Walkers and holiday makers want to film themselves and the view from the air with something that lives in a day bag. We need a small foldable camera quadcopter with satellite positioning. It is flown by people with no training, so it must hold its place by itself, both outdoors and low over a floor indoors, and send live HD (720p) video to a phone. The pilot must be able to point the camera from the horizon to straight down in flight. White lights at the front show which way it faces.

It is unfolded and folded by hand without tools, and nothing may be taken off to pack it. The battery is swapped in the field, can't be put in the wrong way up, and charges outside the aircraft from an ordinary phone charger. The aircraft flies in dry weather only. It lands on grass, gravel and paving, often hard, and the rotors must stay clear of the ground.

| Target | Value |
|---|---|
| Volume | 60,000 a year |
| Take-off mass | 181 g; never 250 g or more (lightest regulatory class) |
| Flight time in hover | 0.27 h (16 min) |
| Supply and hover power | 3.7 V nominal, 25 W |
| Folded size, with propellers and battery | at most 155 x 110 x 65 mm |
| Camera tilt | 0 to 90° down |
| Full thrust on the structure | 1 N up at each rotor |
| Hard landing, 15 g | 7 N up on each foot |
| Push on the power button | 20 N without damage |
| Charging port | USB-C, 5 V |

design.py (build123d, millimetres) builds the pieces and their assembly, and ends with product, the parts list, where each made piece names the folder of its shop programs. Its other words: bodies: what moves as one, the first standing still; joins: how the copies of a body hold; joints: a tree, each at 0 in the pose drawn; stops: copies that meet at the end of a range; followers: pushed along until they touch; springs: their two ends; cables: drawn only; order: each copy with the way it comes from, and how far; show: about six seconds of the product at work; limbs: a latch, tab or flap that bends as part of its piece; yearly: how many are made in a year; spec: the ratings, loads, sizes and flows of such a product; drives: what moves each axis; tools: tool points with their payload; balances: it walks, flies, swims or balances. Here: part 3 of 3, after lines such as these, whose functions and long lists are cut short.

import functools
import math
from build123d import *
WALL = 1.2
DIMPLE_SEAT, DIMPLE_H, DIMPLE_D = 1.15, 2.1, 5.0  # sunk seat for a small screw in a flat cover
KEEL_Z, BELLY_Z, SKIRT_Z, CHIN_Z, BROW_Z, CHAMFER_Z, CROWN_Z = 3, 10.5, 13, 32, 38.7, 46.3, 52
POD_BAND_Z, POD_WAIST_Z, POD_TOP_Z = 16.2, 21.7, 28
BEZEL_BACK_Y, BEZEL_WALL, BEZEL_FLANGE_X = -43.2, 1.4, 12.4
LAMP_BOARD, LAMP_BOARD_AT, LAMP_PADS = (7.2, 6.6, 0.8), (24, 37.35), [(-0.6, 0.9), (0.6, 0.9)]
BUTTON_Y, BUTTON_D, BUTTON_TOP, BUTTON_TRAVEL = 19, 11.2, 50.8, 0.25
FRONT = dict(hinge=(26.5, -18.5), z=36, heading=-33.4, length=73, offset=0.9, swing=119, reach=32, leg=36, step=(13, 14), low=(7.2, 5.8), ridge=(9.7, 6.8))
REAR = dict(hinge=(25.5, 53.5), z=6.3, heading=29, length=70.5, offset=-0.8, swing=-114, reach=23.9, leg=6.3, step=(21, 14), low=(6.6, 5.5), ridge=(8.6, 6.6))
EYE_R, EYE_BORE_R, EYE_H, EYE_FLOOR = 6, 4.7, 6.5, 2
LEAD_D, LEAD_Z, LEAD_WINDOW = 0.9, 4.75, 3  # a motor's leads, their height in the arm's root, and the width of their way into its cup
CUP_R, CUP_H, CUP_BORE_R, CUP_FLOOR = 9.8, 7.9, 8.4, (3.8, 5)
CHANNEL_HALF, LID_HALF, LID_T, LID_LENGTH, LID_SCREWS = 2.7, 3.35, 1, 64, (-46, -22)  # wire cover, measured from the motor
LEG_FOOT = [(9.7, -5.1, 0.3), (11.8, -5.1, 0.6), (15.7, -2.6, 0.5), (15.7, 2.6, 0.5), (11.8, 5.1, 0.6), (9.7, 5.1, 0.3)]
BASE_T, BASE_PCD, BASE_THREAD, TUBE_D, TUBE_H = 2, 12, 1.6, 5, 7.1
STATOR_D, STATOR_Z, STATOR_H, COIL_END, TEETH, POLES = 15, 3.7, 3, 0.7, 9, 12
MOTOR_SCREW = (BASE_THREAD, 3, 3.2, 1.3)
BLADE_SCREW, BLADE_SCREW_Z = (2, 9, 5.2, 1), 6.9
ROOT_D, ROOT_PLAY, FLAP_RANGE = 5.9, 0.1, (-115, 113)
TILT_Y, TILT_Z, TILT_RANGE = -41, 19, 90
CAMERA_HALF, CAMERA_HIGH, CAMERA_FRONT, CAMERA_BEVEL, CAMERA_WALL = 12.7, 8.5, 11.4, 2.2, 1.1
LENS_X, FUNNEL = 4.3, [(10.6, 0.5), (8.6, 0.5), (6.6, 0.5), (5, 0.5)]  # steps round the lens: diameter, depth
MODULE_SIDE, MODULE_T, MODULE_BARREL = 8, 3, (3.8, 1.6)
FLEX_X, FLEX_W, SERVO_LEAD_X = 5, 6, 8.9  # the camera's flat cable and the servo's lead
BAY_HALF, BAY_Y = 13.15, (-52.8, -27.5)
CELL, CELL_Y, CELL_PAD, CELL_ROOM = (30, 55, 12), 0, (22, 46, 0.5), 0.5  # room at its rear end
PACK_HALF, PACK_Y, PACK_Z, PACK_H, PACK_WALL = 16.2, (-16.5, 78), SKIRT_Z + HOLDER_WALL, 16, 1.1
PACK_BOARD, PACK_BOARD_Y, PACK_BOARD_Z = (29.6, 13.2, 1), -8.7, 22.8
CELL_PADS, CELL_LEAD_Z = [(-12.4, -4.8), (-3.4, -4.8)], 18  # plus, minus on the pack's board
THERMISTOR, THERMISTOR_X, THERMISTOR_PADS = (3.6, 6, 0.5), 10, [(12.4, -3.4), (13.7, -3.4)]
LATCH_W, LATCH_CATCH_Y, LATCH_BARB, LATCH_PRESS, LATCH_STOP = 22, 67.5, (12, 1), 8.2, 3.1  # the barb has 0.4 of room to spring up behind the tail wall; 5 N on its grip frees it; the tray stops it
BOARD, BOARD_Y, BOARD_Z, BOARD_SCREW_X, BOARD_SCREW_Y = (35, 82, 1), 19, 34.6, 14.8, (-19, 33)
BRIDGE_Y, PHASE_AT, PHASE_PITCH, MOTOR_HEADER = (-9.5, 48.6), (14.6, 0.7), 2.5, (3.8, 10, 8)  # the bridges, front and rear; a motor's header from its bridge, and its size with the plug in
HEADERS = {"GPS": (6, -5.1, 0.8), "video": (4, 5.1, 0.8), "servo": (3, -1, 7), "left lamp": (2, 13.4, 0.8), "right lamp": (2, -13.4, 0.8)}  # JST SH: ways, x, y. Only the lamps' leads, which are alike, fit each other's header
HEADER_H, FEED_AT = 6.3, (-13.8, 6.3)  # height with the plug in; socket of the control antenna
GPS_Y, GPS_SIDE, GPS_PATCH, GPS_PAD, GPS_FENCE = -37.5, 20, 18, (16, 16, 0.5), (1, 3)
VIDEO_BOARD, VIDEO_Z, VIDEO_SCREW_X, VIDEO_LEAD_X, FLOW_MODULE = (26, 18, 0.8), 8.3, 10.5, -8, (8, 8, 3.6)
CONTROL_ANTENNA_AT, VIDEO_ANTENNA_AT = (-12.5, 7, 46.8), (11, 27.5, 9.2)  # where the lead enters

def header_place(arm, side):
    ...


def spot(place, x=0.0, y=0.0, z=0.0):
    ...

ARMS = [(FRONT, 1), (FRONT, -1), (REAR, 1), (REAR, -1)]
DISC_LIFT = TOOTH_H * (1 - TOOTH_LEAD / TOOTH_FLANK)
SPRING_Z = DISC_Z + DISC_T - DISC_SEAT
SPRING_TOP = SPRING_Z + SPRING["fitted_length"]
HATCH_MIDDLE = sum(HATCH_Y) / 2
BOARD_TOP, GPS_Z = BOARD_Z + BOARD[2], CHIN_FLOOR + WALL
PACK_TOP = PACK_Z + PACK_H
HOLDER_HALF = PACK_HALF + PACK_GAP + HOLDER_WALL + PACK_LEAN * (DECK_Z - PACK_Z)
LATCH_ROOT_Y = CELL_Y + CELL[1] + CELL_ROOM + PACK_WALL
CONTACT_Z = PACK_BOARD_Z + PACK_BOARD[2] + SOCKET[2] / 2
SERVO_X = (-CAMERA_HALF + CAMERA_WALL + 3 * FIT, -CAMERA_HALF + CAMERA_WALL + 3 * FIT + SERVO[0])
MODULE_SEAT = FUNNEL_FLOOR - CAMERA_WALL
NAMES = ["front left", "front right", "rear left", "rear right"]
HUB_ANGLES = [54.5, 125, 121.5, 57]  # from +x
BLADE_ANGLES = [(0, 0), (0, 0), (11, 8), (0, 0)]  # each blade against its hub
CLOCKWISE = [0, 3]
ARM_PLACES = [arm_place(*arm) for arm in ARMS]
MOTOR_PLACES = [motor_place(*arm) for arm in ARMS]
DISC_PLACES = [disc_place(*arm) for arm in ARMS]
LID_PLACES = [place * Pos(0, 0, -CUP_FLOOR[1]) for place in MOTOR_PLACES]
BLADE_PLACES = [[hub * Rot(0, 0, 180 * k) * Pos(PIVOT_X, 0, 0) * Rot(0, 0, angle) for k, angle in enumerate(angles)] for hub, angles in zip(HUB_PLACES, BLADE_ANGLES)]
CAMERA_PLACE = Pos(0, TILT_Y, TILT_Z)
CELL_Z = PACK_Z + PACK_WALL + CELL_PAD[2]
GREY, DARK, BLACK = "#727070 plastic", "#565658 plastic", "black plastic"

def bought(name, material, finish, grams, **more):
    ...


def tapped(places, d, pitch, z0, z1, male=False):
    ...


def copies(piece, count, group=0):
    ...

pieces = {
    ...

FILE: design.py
    "Video module": bought("Wi-Fi video module 5 GHz, 26 x 18, 3.7 V 1 W", "FR4", "blue plastic", 2.4),
    "Flow module": bought("optical flow module 8 x 8, 3.3 V 0.05 W", "LCP and glass", BLACK, 0.5),
    "Control antenna": bought("sleeve dipole antenna 2.4 GHz, with coaxial lead and U.FL plug", "brass", "brass", 0.6),
    "Video antenna": bought("sleeve dipole antenna 5 GHz, with coaxial lead and U.FL plug", "brass", "brass", 0.3),
    "Cell": bought("lithium polymer pouch cell 123055, 3.7 V, 2000 mAh, 15 C", "cell in aluminium foil", "aluminium", 41),

    "Thermistor": bought("NTC film thermistor 100k, with leads", "polyimide", "#c98a2b plastic", 0.05),
    "Pack socket": bought("battery blade socket, 4 ways, 2.5 pitch, 10 A a way", "PA9T and bronze", BLACK, 0.8),
    "USB socket": bought("USB-C receptacle, power only, 5 V, for a board", "steel and LCP", "steel", 0.5),
    "Pack plug": bought("battery blade plug, right angle, for a board, 4 ways, 2.5 pitch, 10 A a way", "PA9T and brass", BLACK, 1.2),
    "Motor header": bought("keyed power connector, 3 ways, 2.5 pitch, 5 A a way, header and crimp plug", "PA9T and brass", "white plastic", 0.4),
    **{f"{word} way header": bought(f"JST SH connector, {ways} ways, header and plug", "PA9T and brass", "white plastic", 0.03 * ways) for word, ways in (("Six", 6), ("Four", 4), ("Three", 3), ("Two", 2))},
    **{name: {"bought": "TAPPING 1.4x5"} for name in ("Camera screw", "Deck screw", "Board screw", "Video screw", "Belly screw")},
    **{name: {"bought": "TAPPING 1.4x4"} for name in ("Wire cover screw", "Bracket screw")},
    **{name: {"bought": "TAPPING 1.7x6"} for name in ("Shell screw", "Hinge screw")},
    "Motor screw": bought("pan head screw M1.6 x 3, cross recess, with locking patch", "steel", "zinc steel", 0.1, threads=tapped([(0, 0)], BASE_THREAD, 0.35, 0, -MOTOR_SCREW[1], True)),
    "Blade screw": bought("wafer head screw M2 x 9, cross recess, with locking patch", "steel", "#5a5a5c paint", 0.33, threads=tapped([(0, 0)], BLADE_SCREW[0], 0.4, 0, -BLADE_SCREW[1], True)),
}

UP, DOWN, FORE, AFT, INWARD = [0, 0, 1], [0, 0, -1], [0, -1, 0], [0, 1, 0], [-1, 0, 0]
BLADES = [copies("Blade B", 2, 0), copies("Blade A", 2, 0), copies("Blade A", 2, 1), copies("Blade B", 2, 1)]
ARM_COPIES = [f"{name.capitalize()} arm-1" for name in NAMES]
CAMERA = ["Camera housing-1", "Camera back-1", "Camera window-1", "Camera module-1", "Servo case-1", *copies("Camera screw", 2)]
PACK = ["Pack tray-1", "Pack lid-1", "Cell pad-1", "Cell-1", "Thermistor-1", "Pack board-1", "Pack socket-1", "USB socket-1"]


def motor_parts(k):
    """The copies of motor k that stand, and those that turn."""
    return [f"Motor base-{k + 1}", f"Motor stator-{k + 1}", f"Motor winding-{k + 1}", *copies("Motor bearing", 2, k)], [f"Motor {part}-{k + 1}" for part in ("bell", "magnets", "retainer")]


bodies = {"frame": ["Hull-1"], "camera": CAMERA, "pack": PACK, "button": ["Button-1", "Switch plunger-1"]}
joints = [
    {"name": "tilt", "type": "hinge", "on": "frame", "moves": "camera", "at": spot(CAMERA_PLACE), "axis": [1, 0, 0], "range": [0, TILT_RANGE]},
    {"name": "power", "type": "slide", "on": "frame", "moves": "button", "at": [0, BUTTON_Y, BUTTON_TOP], "axis": DOWN, "range": [0, BUTTON_TRAVEL], "holds_by": ["Switch plunger-1", "Switch body-1"]},
    {"name": "pack out", "type": "slide", "on": "frame", "moves": "pack", "at": [0, PACK_Y[1], CONTACT_Z], "axis": AFT, "range": [0, PACK_Y[1] - PACK_Y[0]], "comes_out": True,
     "after": {"latch": LATCH_PRESS}, "holds_by": ["Pack lid-1", "Top cover-1"]},
]
stops = [{"joint": "pack out", "at": 0, "between": ["Pack tray-1", "Pack holder-1"]}]
followers, springs = [], []
drives = [{"joint": "tilt", "by": ["Servo case-1", "Servo output-1"], "rated": 0.0025, "peak": 0.007, "speed": 60}]

# Stowed: the hub's bar across the arm, and both blades along it toward the hinge. Each row: the bar's angle to the left arm, the two blades' to the bar.
STOWED = {"front": (90, 90, -90), "rear": (80, 88, -92)}
stow = []
for k, (name, (arm, side)) in enumerate(zip(NAMES, ARMS)):
    bar, *flaps = STOWED[name.split()[0]]
    spin = (90 - side * (90 - arm["heading"] - bar) - HUB_ANGLES[k] + 180) % 360 - 180
    stow.append({f"{name} spin": spin, **{f"{name} flap {n + 1}": side * flaps[n] - BLADE_ANGLES[k][n] for n in (0, 1)}})
rear_folded = {f"{name} fold": abs(REAR["swing"]) for name in NAMES[2:]}

for k, (name, (arm, side)) in enumerate(zip(NAMES, ARMS)):
    standing, turning = motor_parts(k)
    bodies[f"{name} arm"] = [ARM_COPIES[k], f"Wire cover-{k + 1}", *copies("Wire cover screw", 2, k), *copies("Motor screw", 3, k), *standing]
    bodies[f"{name} rotor"] = [*turning, f"Hub-{k + 1}", *copies("Blade screw", 2, k)]
    first = stow[k] if arm is REAR else {**stow[k], **stow[k + 2], f"{NAMES[k + 2]} fold": abs(REAR["swing"])}
    joints.append({"name": f"{name} fold", "type": "hinge", "on": "frame", "moves": f"{name} arm", "at": spot(ARM_PLACES[k]), "axis": [0, 0, side * math.copysign(1, arm["swing"])],
                   "range": [0, abs(arm["swing"])], "after": first, "lifted": True, "holds_by": [f"Hinge disc-{k + 1}", ARM_COPIES[k]]})
    bodies[f"{name} disc"] = [f"Hinge disc-{k + 1}"]
    joints.append({"name": f"{name} click", "type": "slide", "on": "frame", "moves": f"{name} disc", "at": spot(DISC_PLACES[k]), "axis": UP, "range": [0, DISC_LIFT]})
    followers.append({"joint": f"{name} click", "between": [f"Hinge disc-{k + 1}", ARM_COPIES[k]], "toward": -1})
    springs.append({"copy": f"Hinge spring-{k + 1}", "from": [f"{name} disc", spot(ARM_PLACES[k], z=SPRING_Z)], "to": ["frame", spot(ARM_PLACES[k], z=SPRING_TOP)]})
    stops += [{"joint": f"{name} fold", "at": at, "between": [ARM_COPIES[k], "Hull-1"]} for at in (0, abs(arm["swing"]))]
    joints.append({"name": f"{name} spin", "type": "hinge", "on": f"{name} arm", "moves": f"{name} rotor", "at": spot(MOTOR_PLACES[k]), "axis": UP})
    # 2 mN m an ampere over 0.3 A of idle current, and 0.28 ohm with bridge and leads. Hover: 7,800 rpm, 4.2 mN m, 2.4 A, 2.3 V.
    drives.append({"joint": f"{name} spin", "by": [standing[0], turning[0]], "rated": 0.006, "peak": 0.009, "speed": 60000})
    for n in (0, 1):
        bodies[f"{name} blade {n + 1}"] = [BLADES[k][n]]
        ends = [end * (-1 if k in CLOCKWISE else 1) - BLADE_ANGLES[k][n] for end in FLAP_RANGE]
        joints.append({"name": f"{name} flap {n + 1}", "type": "hinge", "on": f"{name} rotor", "moves": f"{name} blade {n + 1}", "at": spot(BLADE_PLACES[k][n]), "axis": UP,
                       "range": sorted(ends), "holds_by": "load"})
        stops += [{"joint": f"{name} flap {n + 1}", "at": end, "between": [BLADES[k][n], f"Hub-{k + 1}"]} for end in ends]

LEAD_TURNS = [(3.3, 5.7, 170), (3.15, 4.75, 195), (4.1, 4.75, 220)]  # each lead round the spring: radius, height, and the angle at which it climbs out


def cable(d, colour, *through):
    return {"d": d, "finish": f"{colour} rubber", "through": [[body, list(point), list(way)] for body, point, way in through]}


def motor_lead(k, n):
    """Phase n of motor k: through the cup's floor, along the arm's channel, half round the hinge's spring, and over to its plug. Folding unwinds it."""
    (arm, side), lane, body = ARMS[k], (LEAD_D + 0.05) * (n - 1), f"{NAMES[k]} arm"
    length, y, way, turn = arm["length"], arm["offset"], math.copysign(1, arm["swing"]), Rot(*ARM_PLACES[k].orientation)
    beside, level, entry = y + way * (CHANNEL_HALF - 0.65), DIMPLE_H + LEAD_D * (n + 0.5), y + way * (CHANNEL_HALF - 0.2 - LEAD_WINDOW / 2 + lane)
    along = [((length - 5, y + lane, CUP_FLOOR[1] + STATOR_Z - COIL_END), DOWN), ((length - 5, y + lane, 5.4), DOWN), ((length - 8, y + lane, 2.6), INWARD),
             ((length - 18.5, beside, level), INWARD), ((21, beside, level), INWARD), ((9, entry, LEAD_Z - 0.2), INWARD), ((EYE_BORE_R - 0.8 * n, entry, LEAD_Z), (-1, 0.25 * way, 0))]
    radius, z, leave = LEAD_TURNS[n]
    for angle, rise in ((85, 0), (leave - 55, 0), (leave, 1)):
        u, v = math.cos(math.radians(angle)), math.sin(math.radians(angle))
        along.append(((radius * u, way * radius * v, EYE_H + 0.9 if rise else z), (0.5 * rise * u - v, way * (u + 0.5 * rise * v), 0.5 * rise)))
    route = [(body if step < 7 else "frame", spot(ARM_PLACES[k], x, side * u, z), spot(turn, i, side * j, h)) for step, ((x, u, z), (i, j, h)) in enumerate(along)]
    x, pad, top = spot(header_place(arm, 1), 0, 0, MOTOR_HEADER[2])
    pad += (side - 1) * PHASE_AT[1] + PHASE_PITCH * (n - 1) * way
    if arm is FRONT:
        inside = [((x + 4.5, arm["hinge"][1] - 1 + 1.4 * lane, top + 0.6), (-1, 0.3, 0.3)), ((x, pad - 3, top + 2.7), AFT)]
    else:
        gap, climb = HOLDER_HALF + 0.85, pad + 4
        inside = [((gap, climb, POD_WAIST_Z), UP), ((gap, climb, top), UP), (((gap + x) / 2, (climb + pad) / 2, top + 2.8), (-1, -1, 0))]
    inside.append(((x, pad, top), DOWN))
    return cable(LEAD_D, ("red", "black", "white")[n], *route, *(("frame", (side * x, u, z), (side * i, j, h)) for (x, u, z), (i, j, h) in inside))


def into(name, shift=0.0):
    """The last bend of a lead, and its end in the plug."""
    _, x, y = HEADERS[name]
    return [("frame", (x + shift, y - 3.5, BOARD_TOP + HEADER_H + 3.5), AFT), ("frame", (x + shift, y, BOARD_TOP + HEADER_H), DOWN)]


FLOOR_Z, VIDEO_Y = BELLY_Z + WALL + 0.6, HATCH_MIDDLE - 8.5  # the way under the pack's holder, and the video board's sockets
# Rail VBAT, 3.7 V, 7 A in hover, 16 A at full throttle and 21 A at most: cell, two fuses on the pack's board, blade connector on the main board.
#   It feeds the four three-phase bridges and their controllers. Each bridge has a shunt with its amplifier, and cuts each pulse at 5 A; three 24 AWG leads with a keyed plug go to its motor.
# Rail VSYS, 3.7 V, 0.9 A: VBAT behind the transistor that the power button latches. It feeds the video module (four-way lead), the servo (three-way lead) and the lamps (two-way leads).
# Rail +3V0, 0.12 A, from a regulator on VSYS: processor, inertial sensor, barometer, receiver, the shunts' amplifiers, and the GPS module (six-way lead).
#   The power button cuts it, and with it the throttle signals. Camera and flow module hang on the video module by flat cables.
# Charging, 5 V, 1 A: the USB socket, with 5.1 kilohm from each of its CC pins to ground, feeds the charger on the pack's board.
# The motors' crimped contacts are clicked into their plugs once they are through the arm's root. A lead of several ways is drawn as one strand of its thickness
cables = [motor_lead(k, n) for k in range(4) for n in range(3)]
for (x, y), colour in zip(CELL_PADS, ("red", "black")):
    cables.append(cable(1.6, colour, ("pack", (x, CELL_Y, CELL_LEAD_Z), FORE), ("pack", (x, y, PACK_BOARD_Z), UP)))
for (x, y), lane in zip(THERMISTOR_PADS, (-0.2, 1.2)):
    cables.append(cable(0.4, "white", ("pack", (THERMISTOR_X + lane, CELL_Y + 1, CELL_Z + CELL[2] + THERMISTOR[2] / 2), FORE), ("pack", (x, y, PACK_BOARD_Z + PACK_BOARD[2]), DOWN)))
# Each lamp's pair makes a half twist, so that red meets pin 1 of its header, which is VSYS
for side, name in ((1, "left lamp"), (-1, "right lamp")):
    for (lane, up), colour in zip(LAMP_PADS, ("red", "black")):
        cables.append(cable(0.6, colour, ("frame", (side * LAMP_BOARD_AT[0] + lane, BEZEL_BACK_Y + LAMP_BOARD[2], LAMP_BOARD_AT[1] + up), AFT), ("frame", (side * 21 + lane, -37.5, 40), (-0.6 * side, 0.8, 0)),
                            ("frame", (side * 11.5 + lane, -22, 44), AFT), ("frame", (side * 11, -9, 45 + lane), AFT), *into(name, -lane)))
# The servo's lead leaves the camera on the tilt axis. The flat cable, FLEX_W wide along that axis, lies round the servo's hump, and rolls up into a loop as the camera tilts
cables += [
    cable(0.7, "white", ("frame", (0, GPS_Y + GPS_SIDE / 2 + 1, GPS_Z + GPS_PAD[2] + 0.9), AFT), ("frame", (-1, -22.5, BOARD_TOP + 3), (0, 1, 1)), ("frame", (-4.5, -12, BOARD_TOP + 6), (0, 1, 0.3)), *into("GPS")),
    cable(0.7, "orange", ("camera", (SERVO_X[1], TILT_Y - 1.6, TILT_Z), (1, 0, 0)), ("camera", (SERVO_LEAD_X - 1, TILT_Y + 1, TILT_Z), (0.4, 1, 0)), ("frame", (SERVO_LEAD_X, BAY_Y[1], 28), AFT),
          ("frame", (SERVO_LEAD_X, -24, BOARD_Z), UP), ("frame", (6.5, -17, 40), (-0.5, 1, 0.2)), ("frame", (0, -4, 43.5), (0, 1, 0.3)), *into("servo")),
    cable(0.25, "#c98a2b", ("camera", (FLEX_X, TILT_Y - MODULE_SEAT + MODULE_T - 0.5, TILT_Z - MODULE_SIDE / 2), DOWN), ("camera", (FLEX_X, TILT_Y - 1, TILT_Z - CAMERA_HIGH + 1.6), AFT),
          ("camera", (FLEX_X, TILT_Y + 2, TILT_Z - CAMERA_HIGH + 1.6), AFT), ("camera", (FLEX_X, BAY_Y[1] - 2, TILT_Z - 5.4), (0, 1, 0.8)), ("camera", (FLEX_X, BAY_Y[1] - 0.9, TILT_Z - 1), UP),
          ("frame", (FLEX_X, BAY_Y[1] + 1.5, TILT_Z + 2), AFT), ("frame", (FLEX_X, -23, 17), DOWN), ("frame", (FLEX_X, -18.5, FLOOR_Z), AFT), ("frame", (FLEX_X, 25, FLOOR_Z), AFT),
          ("frame", (FLEX_X, VIDEO_Y, VIDEO_Z + 1.9), AFT)),
    cable(0.7, "grey", ("frame", (VIDEO_LEAD_X, VIDEO_Y, VIDEO_Z + 1.9), FORE), ("frame", (VIDEO_LEAD_X, 24, FLOOR_Z), FORE), ("frame", (VIDEO_LEAD_X, -19, FLOOR_Z), FORE), ("frame", (VIDEO_LEAD_X, -24, 18), UP),
          ("frame", (VIDEO_LEAD_X, -24, BOARD_TOP + 1), UP), ("frame", (-2, -15.5, BOARD_TOP + 9), (0.7, 1, 0.1)), *into("video")),
    cable(0.2, "#c98a2b", ("frame", (0, HATCH_MIDDLE + FLOW_MODULE[1] / 2, KEEL_Z + WALL + 2.8), AFT), ("frame", (0, HATCH_MIDDLE + 6, VIDEO_Z), UP)),
    cable(0.8, "black", ("frame", VIDEO_ANTENNA_AT, (1, 0, 0)), ("frame", (13.8, 31, 9.8), AFT), ("frame", (13.5, HATCH_MIDDLE, 11.5), AFT), ("frame", (7.5, HATCH_MIDDLE + 6, VIDEO_Z + 1.7), INWARD)),
    # The control antenna's lead has a loop, so that it is plugged in before the cover goes on
    cable(0.8, "black", ("frame", CONTROL_ANTENNA_AT, FORE), ("frame", (-9, 3.8, 46), (1, 0, -0.3)), ("frame", (-6, 9, 44.5), AFT), ("frame", (-9.5, 17, 42.5), INWARD),
          ("frame", (FEED_AT[0], 11, BOARD_TOP + 5.5), FORE), ("frame", (*FEED_AT, BOARD_TOP + 1.3), DOWN)),
]


def put(names, way, travel=20, **more):
    return {"put": [names] if isinstance(names, str) else names, "from": way, "travel": travel, **more}


def group(name, first, *steps):
    return {"group": name, "steps": [{"put": [first]}, *steps]}


HEADER_COPIES = ["Six way header-1", "Four way header-1", "Three way header-1", *copies("Two way header", 2), *copies("Motor header", 4)]
order = [{"put": ["Hull-1"]}]
for k, name in enumerate(NAMES):
    order += [group(name, ARM_COPIES[k], put(sum(motor_parts(k), []), UP), put(copies("Motor screw", 3, k), DOWN, 10), put(f"Wire cover-{k + 1}", DOWN, 40), put(copies("Wire cover screw", 2, k), DOWN, 10)),
              put(f"@{name}", UP, 50)]
order += [
    put(copies("Hinge disc", 4), UP), put(copies("Hinge spring", 4), UP), put("Video antenna-1", UP, 35),
    group("camera", "Camera housing-1", put("Camera window-1", FORE, 10), put("Camera module-1", AFT, 15), put(["Servo case-1", "Servo output-1"], AFT, 15), put("Camera back-1", AFT), put(copies("Camera screw", 2), AFT, 15)),
    put("@camera", UP, 35), put("Tilt bracket-1", UP, 30), put(copies("Bracket screw", 2), UP), put("GPS pad-1", UP), put("GPS module-1", UP),
    group("belly", "Belly cover-1", put("Flow module-1", UP, 10), put("Video module-1", UP, 10), put(copies("Video screw", 2), UP, 10)), put("@belly", DOWN, 15), put(copies("Belly screw", 2), DOWN, 10),
    put("Pack holder-1", UP, 35), put("Deck-1", UP, 35), put(copies("Deck screw", 2), UP),
    group("board", "Main board-1", put(["Switch body-1", "Switch plunger-1"], UP, 10), put(HEADER_COPIES, UP, 10), put("Pack plug-1", DOWN, 10), put("Barometer frame-1", UP, 10), put("Barometer foam-1", UP, 10)),
    put("@board", UP, 25), put(copies("Board screw", 4), UP),
    group("nose", "Bezel-1", put(["Left lens-1", "Right lens-1"], FORE), put(copies("Lamp board", 2), AFT, 10)), put("@nose", UP),
    group("cover", "Top cover-1", put("Button surround-1", DOWN, 45), put("Control antenna-1", DOWN, 45)), put("Button-1", UP), put("@cover", UP, 50),
    put([*copies("Shell screw", 4), *copies("Hinge screw", 4)], DOWN),
    group("pack", "Pack tray-1", group("pack board", "Pack board-1", put(["Pack socket-1", "USB socket-1"], UP, 10)), put("@pack board", UP, 15), put("Cell pad-1", UP, 15), put("Cell-1", UP, 18),
          put("Thermistor-1", UP, 10), put("Pack lid-1", UP, 15)),
    put("@pack", AFT, 95),
    put(sum(BLADES, []), UP, 10), put(copies("Hub", 4), UP, 12), put(copies("Blade screw", 8), UP, 12),
]

joins = [
    ["Button surround-1", "Top cover-1", "glue"], ["Left lens-1", "Bezel-1", "glue"], ["Right lens-1", "Bezel-1", "glue"], ["Lamp board-1", "Bezel-1", "glue"], ["Lamp board-2", "Bezel-1", "glue"],
    ["Camera window-1", "Camera housing-1", "glue"], ["Camera module-1", "Camera housing-1", "glue"], ["Servo case-1", "Camera housing-1", "glue"],
    ["Servo output-1", "Hull-1", "glue"],  # a bead of hot-melt takes up the horn's play
    ["Flow module-1", "Belly cover-1", "glue"],
    ["GPS pad-1", "Tilt bracket-1", "glue"], ["GPS module-1", "GPS pad-1", "glue"], ["Video antenna-1", "Hull-1", "glue"], ["Control antenna-1", "Top cover-1", "glue"],
    *([f"Wire cover-{k + 1}", arm, "glue"] for k, arm in enumerate(ARM_COPIES)),  # solvent cement; the screws hold it while that sets
    ["Barometer frame-1", "Main board-1", "glue"], ["Barometer foam-1", "Barometer frame-1", "glue"],
    *([copy, "Main board-1", "solder"] for copy in ["Switch body-1", "Pack plug-1", *HEADER_COPIES]),
    ["Cell pad-1", "Pack tray-1", "glue"], ["Cell-1", "Cell pad-1", "glue"], ["Thermistor-1", "Cell-1", "glue"],
    ["Pack socket-1", "Pack board-1", "solder"], ["USB socket-1", "Pack board-1", "solder"], ["Pack lid-1", "Pack tray-1", "weld"],  # ultrasonic
]

run_up = {f"{name} spin": 720 * (-1 if k in CLOCKWISE else 1) for k, name in enumerate(NAMES)}
stowed = {joint: angle + run_up.get(joint, 0) * 2 for row in stow for joint, angle in row.items()}
show = [
    {"move": {"power": BUTTON_TRAVEL}, "seconds": 0.2}, {"move": {"power": 0}, "light": True, "seconds": 0.2},
    {"move": {**run_up, "tilt": TILT_RANGE}, "seconds": 1.5, "steady": True}, {"move": {**{joint: 2 * angle for joint, angle in run_up.items()}, "tilt": 0}, "seconds": 1.5, "steady": True},
    {"move": stowed, "seconds": 1}, {"move": rear_folded, "seconds": 1}, {"move": {f"{name} fold": FRONT["swing"] for name in NAMES[:2]}, "seconds": 1},
]

product = {
    "name": "Folding GPS camera quadcopter",
    "yearly": 60000,
    "pieces": pieces, "bodies": bodies, "joins": joins, "joints": joints, "stops": stops, "followers": followers, "springs": springs, "drives": drives,
    "limbs": [{"name": "latch", "of": "Pack lid-1", "box": [[-LATCH_W / 2 - 0.5, LATCH_ROOT_Y, PACK_TOP - PACK_WALL - 0.1], [LATCH_W / 2 + 0.5, PACK_Y[1] + 1, PACK_TOP + 2]],
               "at": [0, LATCH_ROOT_Y, PACK_TOP - PACK_WALL / 2], "axis": INWARD, "range": [0, LATCH_PRESS]}],
    "tools": [{"on": "Camera housing-1", "at": spot(CAMERA_PLACE, LENS_X, -CAMERA_FRONT), "payload_kg": 0}],
    "balances": True,
    "cables": cables, "order": order, "show": show,
    "spec": {"grams": 181, "volts": 3.7, "watts": 25, "run_hours": 0.27,
             # Full thrust, a landing at 15 g, and a finger on the button
             "loads": [*({"on": ARM_COPIES[k], "newtons": 1, "way": UP, "at": spot(MOTOR_PLACES[k])} for k in (0, 2)),
                       *({"on": ARM_COPIES[k], "newtons": 7, "way": UP, "at": spot(LID_PLACES[k], LEG_FOOT[1][0], 0, -ARMS[k][0]["leg"])} for k in (0, 2)),
                       {"on": "Button-1", "newtons": 20, "way": DOWN, "at": [0, BUTTON_Y, BUTTON_TOP]}]},
}
